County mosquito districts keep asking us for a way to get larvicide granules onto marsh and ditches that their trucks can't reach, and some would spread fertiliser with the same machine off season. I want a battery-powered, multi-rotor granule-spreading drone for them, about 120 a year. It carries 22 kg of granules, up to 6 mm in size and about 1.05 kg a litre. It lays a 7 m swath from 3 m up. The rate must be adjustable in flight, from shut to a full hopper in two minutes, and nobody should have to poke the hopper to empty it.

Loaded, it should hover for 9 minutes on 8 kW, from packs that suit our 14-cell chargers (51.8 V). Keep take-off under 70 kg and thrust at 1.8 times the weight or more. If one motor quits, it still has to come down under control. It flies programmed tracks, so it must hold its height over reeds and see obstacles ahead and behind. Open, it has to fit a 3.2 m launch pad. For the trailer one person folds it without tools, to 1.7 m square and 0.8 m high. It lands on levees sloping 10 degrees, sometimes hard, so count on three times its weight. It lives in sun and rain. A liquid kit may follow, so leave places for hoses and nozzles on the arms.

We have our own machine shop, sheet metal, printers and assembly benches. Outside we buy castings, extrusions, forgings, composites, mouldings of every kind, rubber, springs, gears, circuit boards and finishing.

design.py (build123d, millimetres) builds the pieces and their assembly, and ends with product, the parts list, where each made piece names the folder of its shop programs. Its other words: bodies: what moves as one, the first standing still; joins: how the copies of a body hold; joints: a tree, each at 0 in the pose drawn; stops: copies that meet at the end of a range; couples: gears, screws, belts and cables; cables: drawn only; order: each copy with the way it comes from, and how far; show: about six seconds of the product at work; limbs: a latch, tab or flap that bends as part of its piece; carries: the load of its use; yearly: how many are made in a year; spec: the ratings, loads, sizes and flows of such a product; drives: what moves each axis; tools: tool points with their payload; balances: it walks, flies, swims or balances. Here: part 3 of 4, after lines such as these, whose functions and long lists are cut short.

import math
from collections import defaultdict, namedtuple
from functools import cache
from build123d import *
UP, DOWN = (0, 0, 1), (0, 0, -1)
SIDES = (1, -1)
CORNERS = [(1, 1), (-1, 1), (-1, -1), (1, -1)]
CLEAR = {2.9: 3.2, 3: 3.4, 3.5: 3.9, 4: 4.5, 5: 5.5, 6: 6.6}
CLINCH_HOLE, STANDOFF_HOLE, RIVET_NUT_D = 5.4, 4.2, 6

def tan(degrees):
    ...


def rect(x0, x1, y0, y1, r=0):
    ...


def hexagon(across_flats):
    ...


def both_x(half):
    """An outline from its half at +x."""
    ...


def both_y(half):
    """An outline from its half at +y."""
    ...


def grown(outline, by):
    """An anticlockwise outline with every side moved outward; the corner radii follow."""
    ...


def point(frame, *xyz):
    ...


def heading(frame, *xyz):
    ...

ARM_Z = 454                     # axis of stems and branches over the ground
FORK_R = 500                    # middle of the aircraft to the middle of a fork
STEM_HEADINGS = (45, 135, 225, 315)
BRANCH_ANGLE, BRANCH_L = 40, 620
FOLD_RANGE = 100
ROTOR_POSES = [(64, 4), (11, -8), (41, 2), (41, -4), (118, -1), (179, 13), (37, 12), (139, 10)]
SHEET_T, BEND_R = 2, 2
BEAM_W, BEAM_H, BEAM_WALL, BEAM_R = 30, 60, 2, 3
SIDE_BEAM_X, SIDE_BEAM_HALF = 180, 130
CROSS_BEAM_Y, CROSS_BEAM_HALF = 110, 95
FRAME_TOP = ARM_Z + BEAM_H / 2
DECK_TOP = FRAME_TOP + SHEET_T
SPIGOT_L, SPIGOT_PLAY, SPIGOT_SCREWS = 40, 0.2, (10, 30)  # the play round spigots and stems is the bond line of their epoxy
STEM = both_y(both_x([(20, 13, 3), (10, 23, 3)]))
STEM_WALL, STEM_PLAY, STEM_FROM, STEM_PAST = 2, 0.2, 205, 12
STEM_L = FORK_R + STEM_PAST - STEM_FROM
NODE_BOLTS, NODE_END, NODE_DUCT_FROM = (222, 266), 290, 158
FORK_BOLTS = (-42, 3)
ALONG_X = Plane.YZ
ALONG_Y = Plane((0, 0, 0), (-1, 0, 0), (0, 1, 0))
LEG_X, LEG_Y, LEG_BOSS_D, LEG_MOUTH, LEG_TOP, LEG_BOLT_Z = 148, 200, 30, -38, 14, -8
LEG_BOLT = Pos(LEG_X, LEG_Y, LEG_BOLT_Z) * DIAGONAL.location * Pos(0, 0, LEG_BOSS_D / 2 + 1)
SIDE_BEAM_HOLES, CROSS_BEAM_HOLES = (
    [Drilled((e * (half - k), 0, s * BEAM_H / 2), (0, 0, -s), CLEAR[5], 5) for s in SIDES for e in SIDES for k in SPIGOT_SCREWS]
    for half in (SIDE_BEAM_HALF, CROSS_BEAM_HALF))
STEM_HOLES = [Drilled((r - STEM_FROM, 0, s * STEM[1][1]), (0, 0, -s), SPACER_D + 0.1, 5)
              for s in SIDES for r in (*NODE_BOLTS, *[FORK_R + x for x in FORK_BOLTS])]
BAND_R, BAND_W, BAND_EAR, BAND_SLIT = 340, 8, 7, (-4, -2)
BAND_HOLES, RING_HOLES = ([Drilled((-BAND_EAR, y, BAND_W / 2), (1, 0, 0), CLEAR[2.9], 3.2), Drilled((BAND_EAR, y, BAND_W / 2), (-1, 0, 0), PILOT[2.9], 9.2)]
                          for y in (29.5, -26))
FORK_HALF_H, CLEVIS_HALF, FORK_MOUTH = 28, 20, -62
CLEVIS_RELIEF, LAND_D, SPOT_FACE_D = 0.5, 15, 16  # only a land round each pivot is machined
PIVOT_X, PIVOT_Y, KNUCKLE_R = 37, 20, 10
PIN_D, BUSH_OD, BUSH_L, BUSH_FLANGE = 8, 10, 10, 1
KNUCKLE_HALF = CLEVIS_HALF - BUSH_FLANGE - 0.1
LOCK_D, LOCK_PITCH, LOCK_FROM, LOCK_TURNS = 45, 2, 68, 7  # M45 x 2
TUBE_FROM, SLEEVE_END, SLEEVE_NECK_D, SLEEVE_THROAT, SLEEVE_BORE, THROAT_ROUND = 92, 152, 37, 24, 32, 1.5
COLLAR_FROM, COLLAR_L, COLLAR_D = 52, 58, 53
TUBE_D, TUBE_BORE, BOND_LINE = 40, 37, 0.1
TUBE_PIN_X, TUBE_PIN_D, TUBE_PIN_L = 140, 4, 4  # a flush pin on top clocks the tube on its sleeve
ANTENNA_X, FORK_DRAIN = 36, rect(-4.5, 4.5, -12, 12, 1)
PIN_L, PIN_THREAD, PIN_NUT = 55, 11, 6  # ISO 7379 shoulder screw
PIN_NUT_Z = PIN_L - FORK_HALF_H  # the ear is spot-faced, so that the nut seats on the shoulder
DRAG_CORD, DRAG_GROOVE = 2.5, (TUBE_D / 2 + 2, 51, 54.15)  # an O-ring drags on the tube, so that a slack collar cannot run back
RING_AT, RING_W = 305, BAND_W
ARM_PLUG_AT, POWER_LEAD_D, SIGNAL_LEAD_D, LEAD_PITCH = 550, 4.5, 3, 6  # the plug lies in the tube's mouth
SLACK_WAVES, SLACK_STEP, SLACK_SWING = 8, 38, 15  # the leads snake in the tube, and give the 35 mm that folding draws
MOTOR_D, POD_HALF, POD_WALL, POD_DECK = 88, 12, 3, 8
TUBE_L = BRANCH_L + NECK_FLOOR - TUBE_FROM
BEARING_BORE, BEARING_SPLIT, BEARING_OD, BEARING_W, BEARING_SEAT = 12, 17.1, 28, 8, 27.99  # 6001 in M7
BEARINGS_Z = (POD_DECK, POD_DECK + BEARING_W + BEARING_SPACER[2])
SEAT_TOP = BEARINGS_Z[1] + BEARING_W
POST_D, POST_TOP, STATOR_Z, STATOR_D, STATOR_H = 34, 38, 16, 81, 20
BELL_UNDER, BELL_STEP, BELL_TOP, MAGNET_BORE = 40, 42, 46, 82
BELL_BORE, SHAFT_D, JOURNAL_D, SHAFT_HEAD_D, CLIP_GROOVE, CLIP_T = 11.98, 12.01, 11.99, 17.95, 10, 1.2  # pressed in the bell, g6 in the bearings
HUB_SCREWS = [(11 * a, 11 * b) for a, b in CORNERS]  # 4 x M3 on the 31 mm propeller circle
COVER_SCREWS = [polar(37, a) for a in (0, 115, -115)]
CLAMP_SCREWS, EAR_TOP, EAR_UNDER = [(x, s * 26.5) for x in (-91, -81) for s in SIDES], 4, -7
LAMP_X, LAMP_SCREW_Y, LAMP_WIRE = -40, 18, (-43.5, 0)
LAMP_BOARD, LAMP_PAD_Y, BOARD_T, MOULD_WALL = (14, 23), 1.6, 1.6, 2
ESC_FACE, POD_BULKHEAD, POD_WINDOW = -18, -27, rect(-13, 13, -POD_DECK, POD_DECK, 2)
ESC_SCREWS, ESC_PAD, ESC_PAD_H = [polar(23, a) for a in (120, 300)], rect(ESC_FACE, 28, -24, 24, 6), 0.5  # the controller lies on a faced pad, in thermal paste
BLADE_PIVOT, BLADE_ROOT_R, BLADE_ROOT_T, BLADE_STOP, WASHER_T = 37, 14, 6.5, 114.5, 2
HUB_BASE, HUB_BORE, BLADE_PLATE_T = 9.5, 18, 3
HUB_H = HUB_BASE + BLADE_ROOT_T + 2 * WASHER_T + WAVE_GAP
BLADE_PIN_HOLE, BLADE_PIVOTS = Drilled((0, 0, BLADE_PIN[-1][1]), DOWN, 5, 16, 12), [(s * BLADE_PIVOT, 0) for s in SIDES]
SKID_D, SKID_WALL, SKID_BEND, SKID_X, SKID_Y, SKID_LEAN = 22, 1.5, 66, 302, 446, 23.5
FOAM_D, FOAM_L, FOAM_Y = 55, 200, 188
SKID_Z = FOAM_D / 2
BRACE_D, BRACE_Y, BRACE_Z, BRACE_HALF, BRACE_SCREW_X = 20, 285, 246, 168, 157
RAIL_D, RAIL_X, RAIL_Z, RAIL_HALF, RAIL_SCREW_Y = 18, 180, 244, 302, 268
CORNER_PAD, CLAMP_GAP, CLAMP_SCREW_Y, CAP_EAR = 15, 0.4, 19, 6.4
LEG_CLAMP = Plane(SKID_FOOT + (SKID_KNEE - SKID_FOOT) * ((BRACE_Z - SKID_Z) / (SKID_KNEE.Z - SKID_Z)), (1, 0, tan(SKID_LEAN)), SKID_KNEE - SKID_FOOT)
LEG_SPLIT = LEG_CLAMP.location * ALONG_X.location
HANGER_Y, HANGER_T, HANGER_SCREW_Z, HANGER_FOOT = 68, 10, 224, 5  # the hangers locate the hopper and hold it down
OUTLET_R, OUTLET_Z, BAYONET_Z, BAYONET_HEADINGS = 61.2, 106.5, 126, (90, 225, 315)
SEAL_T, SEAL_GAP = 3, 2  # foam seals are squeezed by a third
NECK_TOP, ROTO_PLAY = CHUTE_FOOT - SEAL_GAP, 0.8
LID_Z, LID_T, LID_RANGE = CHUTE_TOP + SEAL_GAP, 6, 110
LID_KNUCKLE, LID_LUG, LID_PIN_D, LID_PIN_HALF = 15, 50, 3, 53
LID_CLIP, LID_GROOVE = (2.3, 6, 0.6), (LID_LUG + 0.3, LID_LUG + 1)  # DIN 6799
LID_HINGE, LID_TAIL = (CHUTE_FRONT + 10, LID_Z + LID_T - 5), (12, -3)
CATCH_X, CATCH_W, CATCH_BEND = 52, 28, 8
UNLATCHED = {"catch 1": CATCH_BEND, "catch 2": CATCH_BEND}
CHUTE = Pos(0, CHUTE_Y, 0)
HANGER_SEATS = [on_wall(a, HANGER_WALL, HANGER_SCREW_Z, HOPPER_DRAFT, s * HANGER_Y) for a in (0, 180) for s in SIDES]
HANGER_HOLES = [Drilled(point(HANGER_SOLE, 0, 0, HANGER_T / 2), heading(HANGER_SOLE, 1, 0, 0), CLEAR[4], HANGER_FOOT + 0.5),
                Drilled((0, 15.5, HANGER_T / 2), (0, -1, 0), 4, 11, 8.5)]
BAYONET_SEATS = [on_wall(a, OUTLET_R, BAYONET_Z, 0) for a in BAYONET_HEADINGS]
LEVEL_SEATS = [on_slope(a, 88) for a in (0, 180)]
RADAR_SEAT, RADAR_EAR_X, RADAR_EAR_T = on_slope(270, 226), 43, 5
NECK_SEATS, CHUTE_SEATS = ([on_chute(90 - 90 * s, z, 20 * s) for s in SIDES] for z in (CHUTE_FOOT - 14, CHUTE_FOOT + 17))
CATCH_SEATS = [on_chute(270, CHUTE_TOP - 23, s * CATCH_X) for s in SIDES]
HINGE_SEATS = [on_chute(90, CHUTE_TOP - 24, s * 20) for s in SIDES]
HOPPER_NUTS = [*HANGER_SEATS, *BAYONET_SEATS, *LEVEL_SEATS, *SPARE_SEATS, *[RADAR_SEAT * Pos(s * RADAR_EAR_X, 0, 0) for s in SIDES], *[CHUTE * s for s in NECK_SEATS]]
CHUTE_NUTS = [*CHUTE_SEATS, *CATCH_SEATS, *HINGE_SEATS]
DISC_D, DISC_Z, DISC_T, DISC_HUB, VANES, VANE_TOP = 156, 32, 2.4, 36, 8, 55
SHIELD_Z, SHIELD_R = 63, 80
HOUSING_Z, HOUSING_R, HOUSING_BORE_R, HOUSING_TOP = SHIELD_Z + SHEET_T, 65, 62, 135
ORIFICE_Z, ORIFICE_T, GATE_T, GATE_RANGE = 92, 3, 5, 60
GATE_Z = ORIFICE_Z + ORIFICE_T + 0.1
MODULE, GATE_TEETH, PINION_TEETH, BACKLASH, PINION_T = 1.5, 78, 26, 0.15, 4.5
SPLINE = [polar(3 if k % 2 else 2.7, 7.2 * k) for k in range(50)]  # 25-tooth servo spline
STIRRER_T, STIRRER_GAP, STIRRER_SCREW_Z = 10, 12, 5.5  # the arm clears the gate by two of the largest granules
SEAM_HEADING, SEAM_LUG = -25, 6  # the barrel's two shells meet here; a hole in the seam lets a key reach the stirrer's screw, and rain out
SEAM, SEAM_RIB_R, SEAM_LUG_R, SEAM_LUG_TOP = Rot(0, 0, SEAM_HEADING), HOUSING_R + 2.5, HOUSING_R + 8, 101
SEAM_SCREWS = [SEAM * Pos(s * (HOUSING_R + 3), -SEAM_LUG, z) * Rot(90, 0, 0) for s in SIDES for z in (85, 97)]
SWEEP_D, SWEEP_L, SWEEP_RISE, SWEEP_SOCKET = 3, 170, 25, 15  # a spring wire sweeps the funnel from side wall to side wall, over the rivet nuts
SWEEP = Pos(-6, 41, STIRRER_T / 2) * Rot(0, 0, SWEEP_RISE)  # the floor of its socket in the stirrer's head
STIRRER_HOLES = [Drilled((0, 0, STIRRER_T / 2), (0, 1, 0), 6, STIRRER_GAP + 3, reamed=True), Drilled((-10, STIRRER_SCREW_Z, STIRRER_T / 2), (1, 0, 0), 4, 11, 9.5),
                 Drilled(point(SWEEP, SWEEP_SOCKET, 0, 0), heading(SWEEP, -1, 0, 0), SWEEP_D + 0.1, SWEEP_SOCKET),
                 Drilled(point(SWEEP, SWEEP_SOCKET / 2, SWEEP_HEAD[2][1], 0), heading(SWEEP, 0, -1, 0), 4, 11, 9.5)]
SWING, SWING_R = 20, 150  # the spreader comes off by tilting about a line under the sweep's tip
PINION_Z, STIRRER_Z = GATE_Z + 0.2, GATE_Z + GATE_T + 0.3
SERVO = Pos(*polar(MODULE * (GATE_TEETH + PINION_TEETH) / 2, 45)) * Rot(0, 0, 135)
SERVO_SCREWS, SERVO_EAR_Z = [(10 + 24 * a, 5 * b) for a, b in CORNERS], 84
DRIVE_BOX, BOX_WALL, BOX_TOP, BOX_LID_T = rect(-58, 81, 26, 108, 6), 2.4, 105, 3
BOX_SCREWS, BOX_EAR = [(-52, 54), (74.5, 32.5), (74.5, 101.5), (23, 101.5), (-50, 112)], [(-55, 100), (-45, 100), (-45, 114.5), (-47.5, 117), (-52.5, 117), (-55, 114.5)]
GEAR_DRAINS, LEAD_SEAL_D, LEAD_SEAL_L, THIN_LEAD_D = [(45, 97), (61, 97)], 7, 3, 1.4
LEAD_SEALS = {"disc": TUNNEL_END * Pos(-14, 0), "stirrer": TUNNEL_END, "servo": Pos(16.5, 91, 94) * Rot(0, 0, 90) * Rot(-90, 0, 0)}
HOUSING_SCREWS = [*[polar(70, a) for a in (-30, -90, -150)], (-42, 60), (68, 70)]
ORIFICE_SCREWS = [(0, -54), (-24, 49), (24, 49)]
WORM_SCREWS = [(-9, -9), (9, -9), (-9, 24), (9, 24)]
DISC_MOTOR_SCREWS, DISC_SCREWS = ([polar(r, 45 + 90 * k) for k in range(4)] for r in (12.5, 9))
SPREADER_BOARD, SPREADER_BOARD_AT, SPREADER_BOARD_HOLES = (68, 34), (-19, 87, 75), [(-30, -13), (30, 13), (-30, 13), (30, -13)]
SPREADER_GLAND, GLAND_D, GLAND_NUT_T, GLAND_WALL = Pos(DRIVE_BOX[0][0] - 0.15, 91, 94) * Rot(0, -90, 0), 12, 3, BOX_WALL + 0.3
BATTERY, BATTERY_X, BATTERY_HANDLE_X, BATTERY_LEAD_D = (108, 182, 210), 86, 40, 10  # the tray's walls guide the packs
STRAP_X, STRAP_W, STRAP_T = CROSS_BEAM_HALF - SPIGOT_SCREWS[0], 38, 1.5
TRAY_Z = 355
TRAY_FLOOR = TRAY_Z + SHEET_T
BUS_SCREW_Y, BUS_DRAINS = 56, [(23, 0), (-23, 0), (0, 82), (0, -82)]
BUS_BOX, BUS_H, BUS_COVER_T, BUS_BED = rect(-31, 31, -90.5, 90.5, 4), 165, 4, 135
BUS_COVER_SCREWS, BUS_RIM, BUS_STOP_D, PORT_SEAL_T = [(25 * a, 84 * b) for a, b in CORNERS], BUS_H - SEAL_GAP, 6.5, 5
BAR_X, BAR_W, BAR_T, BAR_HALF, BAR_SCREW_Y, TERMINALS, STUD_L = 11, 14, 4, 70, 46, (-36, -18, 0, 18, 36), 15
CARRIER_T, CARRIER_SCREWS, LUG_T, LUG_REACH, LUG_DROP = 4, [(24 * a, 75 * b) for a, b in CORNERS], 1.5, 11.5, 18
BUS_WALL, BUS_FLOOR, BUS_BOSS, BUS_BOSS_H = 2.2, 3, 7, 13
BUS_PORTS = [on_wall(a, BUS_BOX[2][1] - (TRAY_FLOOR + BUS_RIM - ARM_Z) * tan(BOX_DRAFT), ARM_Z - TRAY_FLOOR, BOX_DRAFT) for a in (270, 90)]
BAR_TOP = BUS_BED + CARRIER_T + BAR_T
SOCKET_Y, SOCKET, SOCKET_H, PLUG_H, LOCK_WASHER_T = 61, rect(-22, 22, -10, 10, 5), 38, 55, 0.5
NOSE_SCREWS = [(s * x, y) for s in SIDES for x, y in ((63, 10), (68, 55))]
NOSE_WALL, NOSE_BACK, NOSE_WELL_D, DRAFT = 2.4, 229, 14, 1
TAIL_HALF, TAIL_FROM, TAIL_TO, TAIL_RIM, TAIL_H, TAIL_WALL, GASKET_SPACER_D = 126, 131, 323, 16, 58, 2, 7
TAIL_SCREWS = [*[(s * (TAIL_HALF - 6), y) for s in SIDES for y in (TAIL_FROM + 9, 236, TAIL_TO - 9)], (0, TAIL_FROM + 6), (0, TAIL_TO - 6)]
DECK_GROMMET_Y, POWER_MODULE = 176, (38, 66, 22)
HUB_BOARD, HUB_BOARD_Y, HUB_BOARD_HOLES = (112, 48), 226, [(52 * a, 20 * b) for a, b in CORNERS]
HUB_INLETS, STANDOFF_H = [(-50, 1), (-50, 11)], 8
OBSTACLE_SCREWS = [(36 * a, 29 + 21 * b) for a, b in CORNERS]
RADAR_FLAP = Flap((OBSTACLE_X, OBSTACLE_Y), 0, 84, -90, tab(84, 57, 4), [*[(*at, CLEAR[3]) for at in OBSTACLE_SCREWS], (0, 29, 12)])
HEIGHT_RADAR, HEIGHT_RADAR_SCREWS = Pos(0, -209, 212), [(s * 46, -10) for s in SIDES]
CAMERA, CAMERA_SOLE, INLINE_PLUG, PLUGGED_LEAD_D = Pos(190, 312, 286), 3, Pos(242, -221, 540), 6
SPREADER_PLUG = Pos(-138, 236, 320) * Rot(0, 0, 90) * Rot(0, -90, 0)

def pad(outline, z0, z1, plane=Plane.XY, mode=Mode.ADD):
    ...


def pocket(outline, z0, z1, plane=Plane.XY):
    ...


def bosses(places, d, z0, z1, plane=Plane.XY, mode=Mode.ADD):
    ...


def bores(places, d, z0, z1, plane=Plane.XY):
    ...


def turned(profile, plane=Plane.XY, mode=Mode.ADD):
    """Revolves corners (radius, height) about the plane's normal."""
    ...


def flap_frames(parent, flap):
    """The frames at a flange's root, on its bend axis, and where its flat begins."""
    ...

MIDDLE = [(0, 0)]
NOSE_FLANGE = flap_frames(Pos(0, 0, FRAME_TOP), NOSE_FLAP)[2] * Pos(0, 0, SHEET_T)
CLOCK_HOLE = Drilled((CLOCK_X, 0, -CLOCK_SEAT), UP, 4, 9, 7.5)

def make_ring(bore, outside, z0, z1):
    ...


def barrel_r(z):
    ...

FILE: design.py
# ---- Bought units
def make_disc_motor():
    with BuildPart() as motor:
        turned([(2.5, 42), (17.5, 42), (17.5, 57), (21, 57), (21, SHIELD_Z), (0, SHIELD_Z), (0, 60), (2.5, 60)])
        bores(DISC_MOTOR_SCREWS, 3, SHIELD_Z - 7, SHIELD_Z)
    return motor.part


def make_disc_motor_bell():
    with BuildPart() as bell:
        turned([(0, DISC_Z), (3, DISC_Z), (3, DISC_HUB), (21, DISC_HUB), (21, 56.5), (18, 56.5), (18, 41.9), (2.47, 41.9), (2.47, 59.9), (0, 59.9)])
        bores(DISC_SCREWS, 3, DISC_HUB, DISC_HUB + 5)
    return bell.part


def make_stirrer_motor():
    with BuildPart() as motor:
        pad(rect(-16, 16, -15, 31, 3), -22, 0)
        bosses([(0, -12.5)], 24, 31, 59, ALONG_Y)
        bores(MIDDLE, 6.06, -15, 10)
        bores(WORM_SCREWS, 3, -7, 0)
    return motor.part


def make_stirrer_shaft():
    with BuildPart() as shaft:
        bosses(MIDDLE, 5.97, -14.95, 18.5)
        pocket(rect(-4, 4, 2.5, 4), STIRRER_Z - ORIFICE_Z, 30)
    return shaft.part


def make_servo():
    with BuildPart() as servo:
        pad(rect(-10, 30, -10, 10, 2), 68, 93)
        pad(rect(-17, 37, -9, 9, 2), SERVO_EAR_Z, SERVO_EAR_Z + 2.5)
        bores(SERVO_SCREWS, CLEAR[2.9], SERVO_EAR_Z, SERVO_EAR_Z + 2.5)
        bores(MIDDLE, 9.06, 86, 93)
    return servo.part


def make_servo_output():
    with BuildPart() as output:
        bosses(MIDDLE, 9, 86.05, PINION_Z)
        pad(grown(SPLINE, -0.015), PINION_Z, PINION_Z + PINION_T - 0.2)
        bores(MIDDLE, 3, PINION_Z + PINION_T - 9, PINION_Z + PINION_T)
    return output.part


def make_case(length, width, height, r=3, tapped=()):
    """A cased module standing on z = 0, with its M3 holes underneath."""
    with BuildPart() as case:
        pad(rect(-length / 2, length / 2, -width / 2, width / 2, r), 0, height)
        chamfer(case.edges().group_by(Axis.Z)[-1], 1.5)
        if tapped:
            bores(tapped, 3, 0, 8)
    return case.part


def make_flight_computer():
    with BuildPart() as computer:
        add(make_case(94, 44, 16))
        add(make_case(38, 38, 32))
    return computer.part


def make_power_module():
    with BuildPart() as module:
        add(make_case(*POWER_MODULE))
        for x in range(-12, 13, 6):
            pocket(rect(x - 1.5, x + 1.5, -33, 33), 16, 22)
    return module.part


def make_beacon():
    with BuildPart() as beacon:
        add(make_case(76, 54, 16))
        pad(rect(-30, 30, -55, 0, 4), 0, 2)
    return beacon.part


def make_camera():
    with BuildPart() as camera:
        pad(rect(-28, 28, -18, 18), 0, 46)
        fillet(camera.edges(), 4)
        bores([(-7, 35)], 15, 15, 18, ALONG_Y)
        bosses([(-7, 35)], 9, 15, 17, ALONG_Y)
        bores([(s * 11, 0) for s in SIDES], 3, 0, 8)
    return camera.part


def make_height_radar():
    with BuildPart() as radar:
        pad(rect(-39, 39, -26, 26, 3), -22, 0)
        chamfer(radar.edges().group_by(Axis.Z)[0], 1.5)
        pad(rect(-52, 52, -17, -3, 5), -3, 0)
        pad([(8 + y, z - 12) for y, z in hexagon(15)], 39, 48, ALONG_X)
        bosses([(8, -12)], 10, 48, 54, ALONG_X)
        bores(HEIGHT_RADAR_SCREWS, CLEAR[2.9], -3, 0)
    return radar.part


def make_level_sensor():
    with BuildPart() as sensor:
        add(make_case(28, 36, 13))
        pad(rect(-17, 17, 6, 18, 1.5), 0, 9)
        bosses([(12, 4.5)], 4.5, -18.2, 18.2, ALONG_X)
        bores(MIDDLE, CLEAR[4], 0, 13)
        bores(MIDDLE, 8.5, 4, 13)
    return sensor.part


def make_rod_antenna():
    with BuildPart() as antenna:
        turned([(0, -12), (4, -12), (4, 0), (7.5, 0), (7.5, 12), (5.5, 14), (5.5, 90), (3, 190), (1.5, 196), (0, 196)])
    return antenna.part


def make_gnss_antenna():
    with BuildPart() as antenna:
        turned([(0, -12), (4, -12), (4, 0), (10, 0), (10, 20), (24, 24, 2), (24, 36, 5), (14, 45, 10), (0, 45)])
    return antenna.part


def make_battery():
    length, width, height = BATTERY
    with BuildPart() as battery:
        add(make_case(length, width, height, 8))
        for x in (-BATTERY_HANDLE_X, BATTERY_HANDLE_X):
            pad(rect(-58, 58, height - 10, height + 32, 8), x - 5, x + 5, ALONG_X)
            pocket(rect(-48, 48, height, height + 24), x - 5, x + 5, ALONG_X)
    return battery.part


def make_battery_strap():
    foot, top, side = DECK_TOP - TRAY_FLOOR, BATTERY[2], BATTERY[1] / 2
    under, over = ([(CROSS_BEAM_Y + 9, foot + t), (CROSS_BEAM_Y - 13 + t, foot + t), (side + t, top + t)] for t in (0, STRAP_T))
    with BuildPart() as strap:
        pad([*both_x(under), *both_x(over)[::-1]], -STRAP_W / 2, STRAP_W / 2, ALONG_X)
        pad(rect(-22, 22, -15, 15, 3), top, top + 9)
        for a, b in CORNERS:  # each end is folded into an eyelet
            pocket(rect(a * 10, a * STRAP_W, b * (CROSS_BEAM_Y - 9), b * (CROSS_BEAM_Y + 9)), foot, foot + STRAP_T)
        bores([(0, s * CROSS_BEAM_Y) for s in SIDES], CLEAR[5], foot, foot + STRAP_T)
    return strap.part


def make_battery_socket():
    with BuildPart() as socket:
        pad(SOCKET, 0, SOCKET_H)
        pocket(grown(SOCKET, -2), SOCKET_H - 20, SOCKET_H)
        bores([(s * BAR_X, 0) for s in SIDES], 6, 0, 10)
    return socket.part


def make_battery_plug():
    with BuildPart() as plug:
        pad(grown(SOCKET, -2), SOCKET_H - 20, SOCKET_H)
        pad(SOCKET, SOCKET_H, SOCKET_H + PLUG_H)
        pad(grown(SOCKET, 4), SOCKET_H + PLUG_H - 6, SOCKET_H + PLUG_H)
    return plug.part


def make_lug():
    with BuildPart() as lug:
        pad([(-5.5, 0), (LUG_REACH - LUG_T / 2, 0, 1), (LUG_REACH - LUG_T / 2, -5), (LUG_REACH + LUG_T / 2, -5), (LUG_REACH + LUG_T / 2, LUG_T, 2.5), (-5.5, LUG_T)], -5.5, 5.5, Plane.XZ)
        pad(rect(LUG_REACH - 3.5, LUG_REACH + 3.5, -6, 6, 2), -LUG_DROP, -4)
        bores(MIDDLE, 5.3, 0, LUG_T)
    return lug.part


def make_gland():
    with BuildPart() as gland:
        turned([(0, -8), (6, -8), (6, 5.5), (8.4, 5.5), (8.4, 16), (6, 22), (0, 22)])
        pad(hexagon(15), 0, 3.5)
        bores(MIDDLE, PLUGGED_LEAD_D, -8, 22)
    return gland.part


def make_gland_nut():
    with BuildPart() as nut:
        pad(hexagon(15), 0, GLAND_NUT_T)
        bores(MIDDLE, GLAND_D, 0, GLAND_NUT_T)
    return nut.part


def make_lead_seal():
    with BuildPart() as seal:
        bosses(MIDDLE, LEAD_SEAL_D + 0.6, -LEAD_SEAL_L, 0)
        pocket(rect(-1.6 * THIN_LEAD_D, 1.6 * THIN_LEAD_D, -THIN_LEAD_D / 2, THIN_LEAD_D / 2, 0.6), -LEAD_SEAL_L, 0)
    return seal.part


def make_collar_ring():
    with BuildPart() as ring:
        Torus((TUBE_D + DRAG_CORD) / 2, DRAG_CORD / 2)
    return ring.part


def make_stud():
    with BuildPart() as stud:
        turned([(0, 0), (2.5, 0), (2.5, STUD_L - 0.6), (1.9, STUD_L), (0, STUD_L)])
    return stud.part


def make_inline_plug():
    with BuildPart() as plug:
        pad(rect(-5, 5, -7, 7, 2.5), -12.5, 12.5, ALONG_X)
        pad(rect(-5.6, 5.6, -7.6, 7.6, 3), -2, 4, ALONG_X)
        bores(MIDDLE, PLUGGED_LEAD_D, -12.5, 12.5, ALONG_X)
    return plug.part


def make_grommet(bore, hole, wall):
    with BuildPart() as grommet:
        turned(both_y([(bore / 2, wall / 2 + 1.5), (hole / 2 + 2, wall / 2 + 1.5), (hole / 2 + 2, wall / 2), (hole / 2, wall / 2)]))
    return grommet.part


def make_bush():
    with BuildPart() as bush:
        turned([(PIN_D / 2, BUSH_FLANGE), (LAND_D / 2, BUSH_FLANGE), (LAND_D / 2, 0), (BUSH_OD / 2 + 0.01, 0), (BUSH_OD / 2 + 0.01, -BUSH_L), (PIN_D / 2, -BUSH_L)])
    return bush.part


def make_clip(groove, outside, thickness):
    with BuildPart() as clip:
        add(make_ring(groove, outside, 0, thickness))
        pocket(rect(0, outside, -0.42 * groove, 0.42 * groove), 0, thickness)
    return clip.part


def make_rivet_nut():
    with BuildPart() as nut:  # without its thin head and the bulge behind the wall
        turned([(2, 0), (RIVET_NUT_D / 2, 0), (RIVET_NUT_D / 2, -14), (0, -14), (0, -11), (2, -11)])
    return nut.part


def make_rail_plug():
    r = RAIL_D / 2 - SKID_WALL + 0.04
    with BuildPart() as plug:  # its ribs are drawn as a plain shank
        turned([(0, 0), (r - 1.5, 0), (r - 1.5, -10), (r - 0.5, -10), (r, -9), (r, 0), (RAIL_D / 2, 0), (RAIL_D / 2, 2, 1), (0, 2)])
    return plug.part


def make_arm_plug():
    with BuildPart() as plug:
        pad(rect(-5, 5, -10.5, 10.5, 3), -15, 15, ALONG_X)
        bores([(0, s * LEAD_PITCH) for s in SIDES], POWER_LEAD_D, -15, 15, ALONG_X)
        bores(MIDDLE, SIGNAL_LEAD_D, -15, 15, ALONG_X)
    return plug.part


# Heads of the standard screws: diameter, height, key.
HEADS = {("ISO4762", 3): (5.5, 3, 2.5), ("ISO4762", 4): (7, 4, 3), ("ISO4762", 5): (8.5, 5, 4), ("ISO7380", 3): (5.7, 1.65, 2), ("ISO7380", 4): (7.6, 2.2, 2.5), ("ISO7380", 5): (9.5, 2.75, 3),
         ("ISO7380", 6): (10.5, 3.3, 4), ("TAPPING", 2.9): (5.5, 2.4, 2), ("TAPPING", 3.5): (6.6, 2.9, 2.5),
         ("ISO10642", 3): (6.7, 0, 2), ("ISO4026", 3): (3, 0, 1.5), ("ISO4026", 4): (4, 0, 2)}


def make_screw(standard, d, length):
    across, high, key = HEADS[standard, d]
    r = across / 2
    head = {"ISO4762": [(d / 2, 0), (r, 0), (r, 0.9 * high), (0.9 * r, high)],
            "ISO7380": [(d / 2, 0), (r, 0), (r, 0.15 * high), (0.85 * r, 0.55 * high), (0.48 * r, high)],
            "TAPPING": [(d / 2, 0), (r, 0), (r, 0.58 * high), (0.66 * r, high)],
            "ISO10642": [(d / 2, d / 2 - r), (r, 0)], "ISO4026": [(r, 0)]}[standard]
    tip = [(0.1 * d, -length), (d / 2, 0.8 * d - length)] if standard == "TAPPING" else [(0.38 * d, -length), (d / 2, 0.12 * d - length)]
    with BuildPart() as screw:
        turned([(0, -length), *tip, *head, (0, high)])
        pocket(hexagon(key), high - 0.4 * d, high)
    return screw.part


def make_lock_nut(d):
    across, body, high = {4: (7, 3.2, 5), 5: (8, 4.7, 6.2), 6: (10, 5.2, 7)}[d]
    with BuildPart() as nut:
        pad(hexagon(across), 0, body)
        turned([(0, body), (0.47 * across, body), (0.4 * across, high), (0, high)])
        bores(MIDDLE, d, 0, high)
    return nut.part


def make_terminal_nut():
    with BuildPart() as nut:
        bosses(MIDDLE, 10, 0, 1.2)
        pad(hexagon(8), 1.2, 5.9)
        bores(MIDDLE, 5, 0, 5.9)
    return nut.part


def make_clinch_nut():
    with BuildPart() as nut:
        turned([(2, -0.9), (CLINCH_HOLE / 2, -0.9), (CLINCH_HOLE / 2, 0), (3.95, 0), (3.95, 2), (2, 2)])
    return nut.part


# ---- Where each copy sits, what it moves with, and when it goes in
PLACES, BODIES, WHERE, SCREWS, AT_CORNER = defaultdict(list), defaultdict(list, frame=[]), {}, {}, {}
JOINS, JOINTS, STOPS, DRIVES, LIMBS, CABLES = [], [], [], [], [], []
FLIP, SQUEEZED = Rot(180, 0, 0), Pos(0, 0, (SEAL_GAP - SEAL_T) / 2)
WORLD, LEVEL, DECK = Location(), Pos(0, 0, ARM_Z), Pos(0, 0, DECK_TOP)
SCREW_NAMES = {"ISO4762": "Cap screw", "ISO7380": "Button screw", "ISO10642": "Countersunk screw", "ISO4026": "Set screw", "TAPPING": "Tapping screw"}


def fit(piece, at, body="frame", to=None, how=None):
    """Places a copy, joins it to another if one is named, and gives its name."""
    PLACES[piece].append(at)
    copy = f"{piece}-{len(PLACES[piece])}"
    WHERE[copy] = at
    BODIES[body].append(copy)
    if to:
        JOINS.append([copy, to, how])
    return copy


def screws(standard, d, length, seats, body="frame"):
    size = f"{'' if standard == 'TAPPING' else 'M'}{d}x{length}"
    piece = f"{SCREW_NAMES[standard]} {size}"
    SCREWS[piece] = (f"{standard} {size}", standard, d, length)
    return [fit(piece, seat, body) for seat in seats]


def seats_on(frame, places, z, turn=WORLD):
    return [frame * Pos(x, y, z) * turn for x, y in places]


def mouth_of(frame, hole, lift=0):
    return frame * Plane(hole.at, z_dir=-Vector(hole.along)).location * Pos(0, 0, lift)


def put(copies, travel=20, way=UP, frame=None):
    """Steps that bring copies in from a way, given in a frame or in each copy's own."""
    steps = defaultdict(list)
    for copy in [copies] if isinstance(copies, str) else copies:
        steps[tuple(round(v, 6) + 0 for v in heading(WHERE[copy] if frame is None else frame, *way))].append(copy)
    return [{"put": names, "from": way, "travel": travel} for way, names in steps.items()]


def group(name, steps, travel, way=UP, frame=WORLD):
    return [{"group": name, "steps": steps}, *put(f"@{name}", travel, way, frame)]


def joint(name, on, at, way=UP, kind="hinge", **more):
    JOINTS.append({"name": name, "type": kind, "on": on, "moves": name, "at": tuple(at.position), "axis": heading(at, *way), **more})


def through_bolts(frame, places, under, over, length, d=5):
    return [*put(screws("ISO4762", d, length, seats_on(frame, places, under, FLIP)), length + 2), *put([fit(f"Lock nut M{d}", at) for at in seats_on(frame, places, over)], 16)]


def rivet_nuts(tank, seats):
    return put([fit("Rivet nut M4", seat, to=tank, how="crimp") for seat in seats], 12)


def clinch_nuts(plate, seats):
    return put([fit("Clinch nut M4", seat, to=plate, how="press") for seat in seats], 5)


def tank_screws(seats, grip):
    return put(screws("ISO7380", 4, 12, [seat * Pos(0, 0, grip) for seat in seats]), 13)


def at_corner(piece, a, b, z=0):
    """Places a corner piece; neighbouring corners take its two hands."""
    AT_CORNER[piece, (a, b)] = fit(piece if a * b > 0 else f"{piece} mirrored", Pos(0, 0, z) * Rot(0, 0, 90 - 90 * b))
    return AT_CORNER[piece, (a, b)]

def reflected(frame, a, b):
    """A frame of the rear right corner, carried to another corner."""
    return Plane(*[(a * x, b * y, z) for x, y, z in (frame.position, heading(frame, 1, 0, 0), heading(frame, *UP))]).location


X_WAY, Y_WAY = (1, 0, 0), (0, 1, 0)
BUS = Pos(0, 0, TRAY_FLOOR)
STUDS = [BUS * Pos(s * BAR_X, y, BAR_TOP) * Rot(0, 0, 90 - 90 * s) for s in SIDES for y in TERMINALS]
FUSE_HOLDERS = [BUS * Pos(BAR_X + LUG_REACH, 32, z) * ALONG_Y.location for z in (50, 62)]


def tray_screws(length, x):
    return put(screws("ISO7380", 5, length, seats_on(DECK, [(a * x, b * CROSS_BEAM_Y) for a, b in CORNERS], STRAP_T * (x == STRAP_X))))


def lay_out_frame():
    steps = put(fit("Cross beam", LEVEL * Pos(0, CROSS_BEAM_Y)))
    for a in SIDES:
        beam = fit("Side beam", LEVEL * Pos(a * SIDE_BEAM_X, 0) * Rot(0, 0, 90))
        side = put(beam)
        for k, b in enumerate(SIDES):
            node = at_corner("Node", a, b, ARM_Z)
            JOINS.extend([node, bonded, "glue"] for bonded in (beam, f"Cross beam-{k + 1}"))
            side += put(node, SPIGOT_L + 5, (0, b, 0), WORLD)
        side += put(screws("ISO7380", 5, 10, [mouth_of(WHERE[beam], hole) for hole in SIDE_BEAM_HOLES]))
        steps += group(f"{'right' if a > 0 else 'left'} side", side, SPIGOT_L + 5, (a, 0, 0))
        if a > 0:
            steps += put(fit("Cross beam", LEVEL * Pos(0, -CROSS_BEAM_Y)), SPIGOT_L + 5, (-1, 0, 0))
    for beam in PLACES["Cross beam"]:
        steps += put(screws("ISO7380", 5, 10, [mouth_of(beam, hole) for hole in CROSS_BEAM_HOLES if hole.along == UP]))
        steps += put([fit("Grommet", beam * Rot(90 * s, 0, 0) * Pos(0, 0, (BEAM_W - BEAM_WALL) / 2)) for s in SIDES], 8)
    tray = fit("Battery tray", Pos(0, 0, TRAY_Z))
    bus_screws = [(0, s * BUS_SCREW_Y) for s in SIDES]
    steps += group("tray", [*put(tray), *clinch_nuts(tray, seats_on(WORLD, bus_screws, TRAY_Z, FLIP))], 140)
    steps += tray_screws(12, CROSS_BEAM_HALF - SPIGOT_SCREWS[1])
    housing = fit("Bus housing", BUS)
    steps += group("bus box", [*put(housing), *put([fit("Port seal", BUS * port, to=housing, how="glue") for port in BUS_PORTS])], 140)
    return steps + put(screws("ISO7380", 4, 8, seats_on(BUS, bus_screws, BUS_FLOOR)), BUS_H)


def lay_out_bus():
    """The terminals lie just under the box's rim, and are wired and shut once every arm's leads are in."""
    under, contacts = BAR_TOP - BAR_T, [(a * BAR_X, b * SOCKET_Y) for a, b in CORNERS]
    steps = put(fit("Bus carrier", BUS * Pos(0, 0, BUS_BED)))
    for s, pole in zip(SIDES, ("plus", "minus")):
        bar = fit("Bus bar", BUS * Pos(s * BAR_X, 0, under))
        studs = [fit("Terminal stud", at * Pos(0, 0, -BAR_T), to=bar, how="press") for at in STUDS if s * at.position.X > 0]
        steps += group(f"{pole} bar", [*put(bar), *put(studs, way=DOWN)], 20)
    steps += [*put(screws("ISO7380", 4, 8, seats_on(BUS, [(a * BAR_X, b * BAR_SCREW_Y) for a, b in CORNERS], BUS_BED, FLIP))),
              *put([fit("Battery socket", BUS * Pos(0, s * SOCKET_Y, BAR_TOP)) for s in SIDES]),
              *put([fit("Spring washer M6", at) for at in seats_on(BUS, contacts, under, FLIP)]),
              *put(screws("ISO7380", 6, 12, seats_on(BUS, contacts, under - LOCK_WASHER_T, FLIP)))]
    return [*[step for at in FUSE_HOLDERS for step in put(fit("Fuse holder", at), BUS_H, frame=WORLD)],
            *group("bus", steps, 40), *put(screws("TAPPING", 3.5, 13, seats_on(BUS, CARRIER_SCREWS, under)), 45),
            *put([fit("Cable lug", at) for at in STUDS], 45), *put([fit("Terminal nut", at * Pos(0, 0, LUG_T)) for at in STUDS], 25),
            *put(fit("Bus gasket", BUS * Pos(0, 0, BUS_RIM) * SQUEEZED), 30), *put(fit("Bus cover", BUS * Pos(0, 0, BUS_H)), 30),
            *put(screws("TAPPING", 2.9, 13, seats_on(BUS, BUS_COVER_SCREWS, BUS_H + BUS_COVER_T)))]


FORKS = [LEVEL * Rot(0, 0, angle) * Pos(FORK_R, 0) for angle in STEM_HEADINGS]
OBSTACLE_SEATS = [flap_frames(Pos(0, 0, ARM_Z - BEAM_H / 2 - SHEET_T) * Rot(0, 0, angle), RADAR_FLAP)[2] for angle in (0, 180)]


def lay_out_stems():
    steps = []
    for k, angle in enumerate(STEM_HEADINGS):
        at = LEVEL * Rot(0, 0, angle) * Pos(STEM_FROM, 0)
        stem = fit("Stem", at, to=AT_CORNER["Node", CORNERS[k]], how="glue")
        spacers = [fit("Stem spacer", at * Pos(hole.at[0], 0) * Rot(0, -90, 0), to=stem, how="glue") for hole in STEM_HOLES if hole.along == DOWN]
        liners = [fit("Stem liner", at * Pos(STEM_L, 0) * ALONG_X.location * Rot(0, 0, turn) * Pos(STEM[0][0] - STEM_WALL, 0), to=stem, how="glue") for turn in (0, 180)]
        steps += group(f"stem {k + 1}", [*put(stem), *put(spacers, 50, X_WAY), *put(liners)], 95, X_WAY, at)
    nose, tail = fit("Nose deck", Pos(0, 0, FRAME_TOP) * Rot(0, 0, 180)), fit("Avionics deck", Pos(0, 0, FRAME_TOP))
    steps += group("nose deck", [*put(nose), *clinch_nuts(nose, seats_on(Rot(0, 0, 180) * NOSE_FLANGE, NOSE_SCREWS, -SHEET_T, FLIP))], 80)
    steps += group("avionics deck", [
        *put(tail), *clinch_nuts(tail, seats_on(WORLD, TAIL_SCREWS, FRAME_TOP, FLIP)),
        *put([fit("Standoff M3", at, to=tail, how="press") for at in seats_on(Pos(0, HUB_BOARD_Y), HUB_BOARD_HOLES, FRAME_TOP)], way=DOWN),
        *put(fit("Grommet", Pos(0, DECK_GROMMET_Y, FRAME_TOP + SHEET_T / 2)), 8)], 30)
    for angle, fork in zip(STEM_HEADINGS, FORKS):
        stem, under = LEVEL * Rot(0, 0, angle), -BEAM_H / 2
        if angle % 180 == 45:
            under -= SHEET_T
            seat = OBSTACLE_SEATS[angle // 180]
            steps += group(f"obstacle radar {angle // 180 + 1}", [
                *put(fit("Radar bracket", stem * Pos(0, 0, under) * Rot(0, 0, -45))), *put(fit("Obstacle radar", seat * Pos(0, 29, SHEET_T))),
                *put(screws("ISO7380", 3, 8, seats_on(seat, OBSTACLE_SCREWS, 0, FLIP)))], 30, DOWN)
        steps += through_bolts(stem, [(r, 0) for r in NODE_BOLTS], under, BEAM_H / 2 + SHEET_T, 75 if angle % 180 == 45 else 70)
        if fork.position.X > 0:
            band = fit("Stem band", stem * Pos(BAND_R, 0) * ALONG_X.location, to=f"Stem-{angle // 90 + 1}", how="clamp")
            steps += [*put(band, FORK_R + 20 - BAND_R), *put(screws("TAPPING", 2.9, 13, [mouth_of(WHERE[band], BAND_HOLES[0])]))]
        steps += [*put(fit("Fork", fork, to=f"Stem-{angle // 90 + 1}", how="glue"), 80, X_WAY), *through_bolts(fork, [(x, 0) for x in FORK_BOLTS], -FORK_HALF_H, FORK_HALF_H, 65)]
    return steps


def lay_out_undercarriage():
    hopper = fit("Hopper", WORLD)
    steps = [*put(hopper), *rivet_nuts(hopper, HOPPER_NUTS), *put(fit("Chute sleeve", CHUTE), 40), *tank_screws([CHUTE * seat for seat in NECK_SEATS], 3)]
    hangers = [fit("Hopper hanger", Rot(0, 0, 90 - 90 * a) * Pos(RAIL_X, b * HANGER_Y + HANGER_T / 2, RAIL_Z) * Plane.XZ.location) for a, b in CORNERS]
    steps += [*put(hangers, way=X_WAY), *tank_screws(HANGER_SEATS, HANGER_FOOT)]
    steps += put([fit("Hopper rail", Pos(s * RAIL_X, 0, RAIL_Z) * Rot(0, 0, 90)) for s in SIDES], 2 * RAIL_HALF, X_WAY)
    steps += put(screws("ISO4026", 4, 6, [mouth_of(WHERE[hanger], HANGER_HOLES[1], -0.5) for hanger in hangers]))
    ears, front = [(s * CLAMP_SCREW_Y, 0) for s in SIDES], Rot(0, 0, 180)
    camera = group("camera", [*put(fit("Camera mount", front)), *put(fit("Camera", front * CAMERA)),
                              *put(screws("ISO7380", 3, 8, seats_on(front * CAMERA, [(s * 11, 0) for s in SIDES], -3, FLIP)), 35)], 30)
    for b in SIDES:
        end = put(fit("Cross brace", Pos(0, b * BRACE_Y, BRACE_Z)))
        for a in SIDES:
            with_camera = a == b == -1
            end += [*put(at_corner("Brace corner", a, b), 30, (a, 0, 0), WORLD), *camera * with_camera,
                    *through_bolts(Pos(0, 0, BRACE_Z), [(a * BRACE_SCREW_X, b * BRACE_Y)], -CORNER_PAD, CORNER_PAD + CAMERA_SOLE * with_camera, 40, 4)]
        steps += group(f"{'rear' if b > 0 else 'front'} brace", end, 60, (0, b, 0))
    steps += put(screws("ISO7380", 4, 30, seats_on(WORLD, [(a * RAIL_X, b * RAIL_SCREW_Y) for a, b in CORNERS], RAIL_Z - CORNER_PAD, FLIP)), 32)
    steps += put([fit("Rail plug", rail * Rot(0, 90 * s, 0) * Pos(0, 0, RAIL_HALF), to=f"Hopper rail-{k + 1}", how="press")
                  for k, rail in enumerate(PLACES["Hopper rail"]) for s in SIDES])
    for a in SIDES:
        skid = fit("Skid", Rot(0, 0, 90 - 90 * a))
        sleeves = [fit("Skid sleeve", Pos(a * SKID_X, b * FOAM_Y, SKID_Z) * Rot(0, 0, 90), to=skid, how="press") for b in SIDES]
        steps += group(f"{'right' if a > 0 else 'left'} skid", [*put(skid), {"put": sleeves, "along": skid}], 30, UP, reflected(LEG_SPLIT, a, 1))
        for b in SIDES:
            steps += [*put(fit("Clamp cap", reflected(LEG_CLAMP.location, a, b)), way=X_WAY),
                      *put(screws("ISO7380", 4, 14, seats_on(reflected(LEG_SPLIT, a, b), ears, CAP_EAR)))]
    steps += [*put(fit("Radar mount", WORLD), frame=RADAR_SEAT), *tank_screws([RADAR_SEAT * Pos(s * RADAR_EAR_X, 0) for s in SIDES], RADAR_EAR_T),
              *put(fit("Height radar", HEIGHT_RADAR), way=DOWN), *put(screws("TAPPING", 2.9, 9.5, seats_on(HEIGHT_RADAR, HEIGHT_RADAR_SCREWS, -3, FLIP))),
              *put([fit("Level sensor", seat) for seat in LEVEL_SEATS]), *tank_screws(LEVEL_SEATS, 4)]
    steps = group("undercarriage", steps, 70, DOWN)
    for a, b in CORNERS:
        steps += through_bolts(reflected(LEVEL * LEG_BOLT, a, b) * FLIP, MIDDLE, 0, LEG_BOSS_D + 2, 40)
    return steps


def lay_out_spreader():
    housing, shell, plate_top = fit("Spreader housing", SEAM), fit("Spreader shell", SEAM), ORIFICE_Z + ORIFICE_T
    keyed = Rot(0, 0, SEAM_HEADING - 90)
    worm = [fit("Stirrer motor", Pos(0, 0, ORIFICE_Z)), fit("Stirrer shaft", keyed * Pos(0, 0, ORIFICE_Z), "stirrer")]
    motor = [fit("Disc motor", WORLD), fit("Disc motor bell", WORLD, "disc")]
    stirrer, board = fit("Stirrer", keyed * Pos(STIRRER_T / 2, 0, STIRRER_Z) * Rot(0, 0, -90) * Plane.XZ.location, "stirrer"), Pos(*SPREADER_BOARD_AT)
    wire = fit("Stirrer sweep", WHERE[stirrer] * SWEEP, "stirrer")
    # The gate is drawn shut, with a gap of the pinion on the tooth that faces it.
    timing = 225 + 180 / PINION_TEETH + (45 + GATE_RANGE) * GATE_TEETH / PINION_TEETH
    gate = fit("Gate wheel", Pos(0, 0, GATE_Z) * Rot(0, 0, -GATE_RANGE), "gate")
    spline = Pos(SERVO.position) * Rot(0, 0, timing)
    servo, pinion = [fit("Servo", SERVO), fit("Servo output", spline, "gate pinion")], fit("Gate pinion", spline * Pos(0, 0, PINION_Z), "gate pinion")
    steps = [
        *put(housing), *put(shell, 40, frame=SEAM_SCREWS[0]), *put(screws("TAPPING", 2.9, 13, SEAM_SCREWS), 15),
        *put([fit("Insert M3", at, to=housing if at.position.Y > 0 else shell, how="press") for at in seats_on(WORLD, ORIFICE_SCREWS, ORIFICE_Z)], 50),
        *put([fit("Lead seal", seat, to=housing, how="press") for seat in LEAD_SEALS.values()], 8),
        *group("orifice", [*put(fit("Orifice plate", Pos(0, 0, ORIFICE_Z))), *put(worm, 25, DOWN), *put(screws("ISO10642", 3, 8, seats_on(WORLD, WORM_SCREWS, plate_top)))], 70),
        *put(screws("ISO10642", 3, 8, seats_on(WORLD, ORIFICE_SCREWS, plate_top)), 50), *put(fit("Gate bush", Pos(0, 0, ORIFICE_Z)), 50), *put(gate, 50),
        *put(stirrer, 50, frame=WORLD), *put(screws("ISO4026", 4, 6, [mouth_of(WHERE[stirrer], STIRRER_HOLES[1], -1.5)], "stirrer"), 10),
        *put(servo, 70), *put(screws("TAPPING", 2.9, 9.5, seats_on(SERVO, SERVO_SCREWS, SERVO_EAR_Z + 2.5))),
        {"put": [pinion], "path": [(0, 0, PINION_T + 0.2), (0, 13, 0), (0, 0, 40)]},
        *put(fit("Washer M3", SERVO * Pos(0, 0, PINION_Z + PINION_T), "gate pinion")),
        *put(screws("ISO7380", 3, 8, [SERVO * Pos(0, 0, PINION_Z + PINION_T + 0.5)], "gate pinion")), *put(fit("Gate seal", Pos(0, 0, GATE_Z + GATE_T)), 50),
        *put(fit("Spreader board", board), 70), *put(screws("TAPPING", 2.9, 9.5, seats_on(board, SPREADER_BOARD_HOLES, BOARD_T)), 40),
        *put(fit("Cable gland", SPREADER_GLAND)), {"put": [fit("Gland nut", SPREADER_GLAND * Pos(0, 0, -GLAND_WALL) * FLIP)], "path": [(7, 0, 0), (0, 0, 25)]},
        {"put": [fit("Drive box gasket", Pos(0, 0, BOX_TOP) * SQUEEZED)], "path": [(0, 0, SEAL_T), (0, 90, 0)]},
        *put(fit("Drive box lid", Pos(0, 0, BOX_TOP + SEAL_GAP)), 90, Y_WAY), *put(screws("TAPPING", 2.9, 13, seats_on(WORLD, BOX_SCREWS, BOX_TOP + SEAL_GAP + BOX_LID_T))),
        *group("shield", [*put(fit("Spreader shield", Pos(0, 0, SHIELD_Z))), *put(motor, 40, DOWN),
                          *put(screws("ISO7380", 3, 8, seats_on(WORLD, DISC_MOTOR_SCREWS, HOUSING_Z)))], 20, DOWN),
        *put(screws("TAPPING", 3.5, 13, seats_on(WORLD, HOUSING_SCREWS, SHIELD_Z, FLIP))),
        *put(fit("Spreading disc", WORLD, "disc"), 25, DOWN), *put(screws("ISO7380", 3, 8, seats_on(WORLD, DISC_SCREWS, DISC_Z, FLIP), "disc")),
        *put(wire, way=X_WAY), *put(screws("ISO4026", 4, 6, [mouth_of(WHERE[stirrer], STIRRER_HOLES[3], -1.5)], "stirrer"), 10)]
    joint("disc", "frame", Pos(0, 0, 50))
    joint("stirrer", "frame", Pos(0, 0, ORIFICE_Z))
    joint("gate", "frame", Pos(0, 0, GATE_Z + GATE_T / 2), range=[0, GATE_RANGE])
    joint("gate pinion", "frame", SERVO * Pos(0, 0, 90))
    DRIVES.extend([{"joint": "disc", "by": motor, "rated": 0.25, "peak": 0.5, "speed": 1300 * 6},
                   {"joint": "stirrer", "by": worm, "rated": 2, "peak": 2.4, "speed": 10 * 6},
                   {"joint": "gate", "by": servo, "rated": 2, "peak": 5.4, "speed": 120}])
    # The sweep goes through the outlet first, with the spreader tilted; the barrel then swings up over the neck.
    swing = Pos(0, 0, BAYONET_Z) * SEAM * Rot(0, 0, 180) * Pos(SWING_R, 0)
    way_in = {"turn": {"at": tuple(swing.position), "axis": heading(swing, 0, -1, 0), "angle": SWING}, "path": [heading(swing * Rot(0, -SWING - SWEEP_RISE, 0), -SWEEP_L, 0, 0)]}
    return [{"group": "spreader", "steps": steps}, {"put": ["@spreader"], **way_in},
            *tank_screws(BAYONET_SEATS[:1], barrel_r(BAYONET_Z) - OUTLET_R), *tank_screws(BAYONET_SEATS[1:], HOUSING_R + 1 - OUTLET_R)]


def lay_out_chute():
    chute = fit("Chute", CHUTE)
    hinge, lid = fit("Lid hinge", CHUTE), fit("Lid", CHUTE, "lid")
    catches = [fit("Lid catch", CHUTE * seat) for seat in CATCH_SEATS]
    axis = CHUTE * Pos(0, *LID_HINGE) * ALONG_X.location
    LIMBS.extend({"name": f"catch {k + 1}", "of": catch, "box": [[-CATCH_W, 8, -5], [CATCH_W, 45, 5]],
                  "at": point(WHERE[catch], 0, 8, 1.85), "axis": heading(WHERE[catch], *X_WAY), "range": [0, CATCH_BEND]} for k, catch in enumerate(catches))
    joint("lid", "frame", axis, DOWN, range=[0, LID_RANGE], after=UNLATCHED, holds_by="hand")
    STOPS.append({"joint": "lid", "at": LID_RANGE, "between": [lid, hinge]})
    return [*put(fit("Chute gasket", CHUTE * Pos(0, 0, NECK_TOP)), 130),
            *group("chute", [*put(chute), *rivet_nuts(chute, [CHUTE * seat for seat in CHUTE_NUTS])], 130), *tank_screws([CHUTE * seat for seat in CHUTE_SEATS], 3),
            *put(hinge, way=Y_WAY), *tank_screws([CHUTE * seat for seat in HINGE_SEATS], 3),
            *group("lid", [*put(lid), *put(fit("Lid seal", CHUTE * Pos(0, 0, LID_Z - SEAL_T), "lid", lid, "glue"), 30, DOWN)], 35),
            *put(fit("Lid pin", axis), 2 * LID_PIN_HALF), *put([fit("Lid clip", axis * turn * Pos(0, 0, LID_GROOVE[0] + 0.05)) for turn in (WORLD, FLIP)], 6, (-1, 0, 0)),
            *put(catches), *tank_screws([CHUTE * seat for seat in CATCH_SEATS], 3)]


HUB = Pos(0, HUB_BOARD_Y, FRAME_TOP + STANDOFF_H)
MODULES = {"Flight computer": (0, 277), "Radio": (82, 194), "GNSS receiver": (80, 260)}
POWER_MODULES = [(-82, 195), (-80, 264)]  # for the avionics, and for the spreader
BEACON = Pos(SIDE_BEAM_X + BEAM_W / 2, -36, FRAME_TOP + 17) * ALONG_X.location


def lay_out_avionics():
    front = Rot(0, 0, 180)
    steps = [*put([fit(name, DECK * Pos(*at), to="Avionics deck-1", how="glue") for name, at in (*MODULES.items(), *[("Power module", at) for at in POWER_MODULES])]),
             *put(fit("Hub board", HUB), 40), *put(screws("ISO7380", 3, 8, seats_on(HUB, HUB_BOARD_HOLES, BOARD_T))),
             *put(fit("Tail gasket", DECK * SQUEEZED), 40), *put([fit("Gasket spacer", at) for at in seats_on(DECK, TAIL_SCREWS, 0)]),
             *put(fit("Tail cover", DECK * Pos(0, 0, SEAL_GAP)), 40),
             *put(screws("ISO7380", 4, 8, seats_on(DECK, TAIL_SCREWS, SEAL_GAP + TAIL_WALL))),
             *put([at_corner("Corner cover", a, b, DECK_TOP) for a, b in CORNERS], 80),
             *put(screws("ISO7380", 4, 12, seats_on(DECK, [(a * LEG_X, b * LEG_Y) for a, b in CORNERS], 3)), 60),
             *put(fit("Nose cover", front), 100, Y_WAY), *put(screws("ISO7380", 4, 8, seats_on(front * NOSE_FLANGE, NOSE_SCREWS, NOSE_WALL))),
             *put(fit("Beacon", BEACON, to="Side beam-1", how="glue"))]
    for k, fork in enumerate(FORKS):
        steps += put(fit("GNSS antenna", fork * Pos(ANTENNA_X, 0, FORK_HALF_H)) if k % 2 else fit("Rod antenna", fork * Pos(ANTENNA_X, 0, -FORK_HALF_H) * FLIP))
    return steps + put([fit("Inline plug", at) for at in (INLINE_PLUG, SPREADER_PLUG)], frame=WORLD)


def lay_out_batteries():
    steps = put([fit("Battery", BUS * Pos(s * BATTERY_X, 0)) for s in SIDES], 320)
    steps += put([fit("Battery strap", BUS * Pos(s * STRAP_X, 0), to=f"Battery-{k + 1}", how="tie") for k, s in enumerate(SIDES)], 100)
    return steps + tray_screws(14, STRAP_X) + put([fit("Battery plug", at, to=f"Battery socket-{k + 1}", how="press") for k, at in enumerate(PLACES["Battery socket"])])


# The eight branches, anticlockwise from +x. side is 1 where the rotor turns anticlockwise.
Branch = namedtuple("Branch", "number side fork frame pod hub_angle lags")
BRANCHES = []
for index, (hub_heading, lag) in enumerate(ROTOR_POSES):
    hand = 1 if index % 2 else -1
    along = FORKS[index // 2] * Rot(0, 0, hand * BRANCH_ANGLE)
    BRANCHES.append(Branch(index + 1, hand, FORKS[index // 2], along, along * Pos(BRANCH_L, 0),
                           hub_heading - STEM_HEADINGS[index // 2] - hand * BRANCH_ANGLE, (lag, -lag)))


def parked(branch, turns=0):
    """Rotor and blades set for transport: both blades trail along the branch."""
    angle = branch.side * (-90 + 12 * branch.side - branch.hub_angle) % 360
    return {f"rotor {branch.number}": angle + 360 * turns, f"blade {branch.number}a": -90 - branch.lags[0], f"blade {branch.number}b": 90 - branch.lags[1]}


def lay_out_power_unit(branch, tube):
    n, at = branch.number, branch.pod
    arm, rotor, spun = f"fold {n}", f"rotor {n}", at * Rot(0, 0, branch.hub_angle)
    pod = fit("Motor pod", at, arm, tube, "clamp")
    bell = fit("Motor bell", spun, rotor)
    shaft = fit("Motor shaft", spun, rotor, bell, "press")
    steps = put(pod)
    lower, upper = (put([fit("Bearing outer ring", at * Pos(0, 0, z), arm, pod, "press"), fit("Bearing inner ring", at * Pos(0, 0, z), rotor)], z + 22, DOWN) for z in BEARINGS_Z)
    spacers = [fit(piece, at * Pos(0, 0, POD_DECK + BEARING_W), body) for piece, body in (("Bearing spacer", arm), ("Inner spacer", rotor))]
    steps += [*upper, *put(spacers, 42, DOWN), *lower, *put(fit("Preload spring", at * Pos(0, 0, SEAT_TOP), rotor))]
    stator, ring = fit("Stator", at * Pos(0, 0, STATOR_Z + STATOR_H / 2), arm, pod, "glue"), fit("Magnet ring", spun, rotor, bell, "glue")
    below, lamp = at * Pos(0, 0, -POD_HALF) * FLIP, at * Pos(LAMP_X, 0, -POD_HALF) * FLIP
    colour = "White" if at.position.Y > 0 else "Red" if at.position.X > 0 else "Green"
    steps += [*put(stator, 30), *group(f"bell {n}", [*put(bell), *put(ring, way=DOWN), *put(shaft, 45)], 40, UP, at),
              *put(fit("Shaft clip", at * Pos(0, 0, POD_DECK - CLIP_T - 0.05) * Rot(0, 0, 90), rotor), 16, (-1, 0, 0)),
              *put(fit("Controller", at, arm), 25, DOWN), *put(screws("ISO7380", 3, 14, seats_on(at, ESC_SCREWS, 0, FLIP), arm), 28),
              *put(fit("Pod cover", below, arm)), *put(screws("ISO7380", 3, 8, seats_on(below, COVER_SCREWS, MOULD_WALL), arm)),
              *put(fit("Lamp board", lamp, arm, pod, "glue")), *put(fit(f"{colour} lens", lamp, arm)),
              *put(screws("ISO7380", 3, 8, seats_on(lamp, [(0, s * LAMP_SCREW_Y) for s in SIDES], MOULD_WALL), arm))]
    joint(rotor, arm, at * Pos(0, 0, (POD_DECK + POST_TOP) / 2), (0, 0, branch.side))
    DRIVES.append({"joint": rotor, "by": [stator, ring], "rated": 2.5, "peak": 5, "speed": 4800 * 6})
    return [*group(f"power unit {n}", steps, 50, X_WAY, at), *put(screws("ISO7380", 4, 8, [mouth_of(at, CLOCK_HOLE)], arm)),
            *put(screws("ISO4762", 3, 10, seats_on(at, CLAMP_SCREWS, EAR_TOP), arm))]

def lay_out_branch(branch):
    n, side = branch.number, branch.side
    arm, lock, fork = f"fold {n}", f"lock {n}", f"Fork-{(n + 1) // 2}"
    along, pivot = branch.frame, branch.frame * Pos(PIVOT_X, side * PIVOT_Y)
    sleeve = fit("Hinge sleeve", along * Rot(90 - 90 * side, 0, 0), arm)
    tube = fit("Branch tube", along * Pos(TUBE_FROM + TUBE_L / 2, 0), arm, sleeve, "glue")
    ring = fit("Hose ring", along * Pos(RING_AT, 0) * ALONG_X.location, arm, tube, "clamp")
    at_collar = along * Pos(COLLAR_FROM, 0) * ALONG_X.location
    collar, drag = fit("Lock collar", at_collar, lock), fit("Collar O-ring", at_collar * Pos(0, 0, sum(DRAG_GROOVE[1:]) / 2), lock)
    facing = BRANCHES[(n - 1 + side) % len(BRANCHES)]
    joint(arm, "frame", pivot, (0, 0, side), range=[0, FOLD_RANGE], after={lock: 360 * LOCK_TURNS, **parked(branch), **parked(facing)})
    joint(lock, arm, along * Pos((LOCK_FROM + TUBE_FROM) / 2, 0), X_WAY, "screw", pitch=LOCK_PITCH, range=[0, 360 * ((TUBE_FROM - LOCK_FROM) / LOCK_PITCH + 1)], comes_out=True, holds_by=[drag, tube])
    STOPS.extend({"joint": arm, "at": angle, "between": [sleeve, fork]} for angle in (0, FOLD_RANGE))
    steps = [*put(sleeve), *put([fit("Hinge bush", pivot * turn * Pos(0, 0, KNUCKLE_HALF), arm, sleeve, "press") for turn in (WORLD, FLIP)]),
             *put(tube, 65, X_WAY), *put(fit("Tube pin", along * Pos(TUBE_PIN_X, 0, TUBE_D / 2 - 0.1), arm, sleeve, "press")),
             *group(f"collar {n}", [*put(collar), *put(drag, 10)], BRANCH_L - COLLAR_FROM, X_WAY, along),
             *put(ring, BRANCH_L - RING_AT), *put(screws("TAPPING", 2.9, 13, [mouth_of(WHERE[ring], RING_HOLES[0])], arm)),
             *put(fit("Arm plug", along * Pos(ARM_PLUG_AT, 0) * Rot(90, 0, 0), arm), 70, X_WAY), *lay_out_power_unit(branch, tube)]
    return [*group(f"branch {n}", steps, 40, X_WAY, along), *put(fit("Hinge pin", pivot * Pos(0, 0, -FORK_HALF_H) * FLIP), 68),
            *put(fit(f"Lock nut M{PIN_NUT}", pivot * Pos(0, 0, PIN_NUT_Z)), 13)]


def lay_out_propeller(branch):
    rotor, at = f"rotor {branch.number}", branch.pod * Pos(0, 0, BELL_TOP) * Rot(0, 0, branch.hub_angle)
    hub = fit("Blade hub", at, rotor)
    pins = [fit("Blade pin", seat, rotor, hub, "press") for seat in seats_on(at, BLADE_PIVOTS, 0)]
    steps = group(f"hub {branch.number}", [*put(hub), *put(pins, 25, DOWN)], 20)
    for letter, angle, lag in zip("ab", (0, 180), branch.lags):
        name, pivot = f"blade {branch.number}{letter}", at * Rot(0, 0, angle) * Pos(BLADE_PIVOT, 0, HUB_BASE + WASHER_T + BLADE_ROOT_T / 2)
        blade = fit("Blade CCW" if branch.side > 0 else "Blade CW", pivot * Rot(0, 0, lag), name)
        lower, upper = (fit("Blade washer", pivot * turn * Pos(0, 0, BLADE_ROOT_T / 2), rotor) for turn in (FLIP, WORLD))
        steps += [*put(lower, way=DOWN), *put(blade), *put(upper), *put(fit("Spring washer M10", pivot * Pos(0, 0, BLADE_ROOT_T / 2 + WASHER_T), rotor))]
        joint(name, rotor, pivot, range=[-BLADE_STOP - lag, BLADE_STOP - lag], holds_by=[upper, blade])
    return [*steps, *put(fit("Blade plate", at * Pos(0, 0, HUB_H), rotor)),
            *put(screws("ISO7380", 5, 10, seats_on(at, BLADE_PIVOTS, HUB_H + BLADE_PLATE_T), rotor)),
            *put(screws("ISO4762", 3, 30, seats_on(at, HUB_SCREWS, HUB_H + BLADE_PLATE_T), rotor), 32)]


ORDER = [*lay_out_frame(), *lay_out_stems(), *lay_out_undercarriage(), *[step for branch in BRANCHES for step in lay_out_branch(branch)], *lay_out_bus(),
         *lay_out_spreader(), *lay_out_chute(), *lay_out_avionics(), *[step for branch in BRANCHES for step in lay_out_propeller(branch)], *lay_out_batteries()]


# ---- Harness
def run(frame, *points, body="frame"):
    return [(body, Vector(point(frame, *xyz))) for xyz in points]


def cable(d, colour, *runs):
    """A cable along straight runs, with every corner rounded."""
    corners = [corner for part in runs for corner in part]
    ways = [(b[1] - a[1]).normalized() for a, b in zip(corners, corners[1:])]
    through = [(*corners[0], ways[0])]
    for (body, at), before, after in zip(corners[1:], ways, ways[1:]):
        reach = 3.6 * d * tan(before.get_angle(after) / 2)
        through += [(body, at - before * reach, before), (body, at + after * reach, after)] if reach > 0.5 else [(body, at, after)]
    through.append((*corners[-1], ways[-1]))
    CABLES.append({"d": d, "finish": f"{colour} rubber", "through": [[body, tuple(at), tuple(way)] for body, at, way in through]})


def from_controller(branch, level):
    """From a controller through tube, sleeve, fork, stem and node into the cross beam, at a level over the arm's axis."""
    arm, lane = f"fold {branch.number}", 9 * branch.side
    a, b = (math.copysign(1, v) for v in tuple(branch.fork.position)[:2])
    outer = a * b * branch.side
    y = CROSS_BEAM_Y + 4 * outer
    past_plug = ARM_PLUG_AT - 22
    slack = [(past_plug - k * SLACK_STEP, SLACK_SWING * (-1) ** k * (k <= SLACK_WAVES), level) for k in range(1, SLACK_WAVES + 2)]
    return [*run(branch.frame, (BRANCH_L + ESC_FACE, level, 0), (ARM_PLUG_AT, level, 0), (past_plug, level, 0), *slack, (LOCK_FROM, 0, level), body=arm),
            *run(branch.fork, (abs(lane) / tan(BRANCH_ANGLE), lane, level)), *run(LEVEL, (a * (y - outer * abs(lane) * math.sqrt(2)), b * y, level))], a, b, y
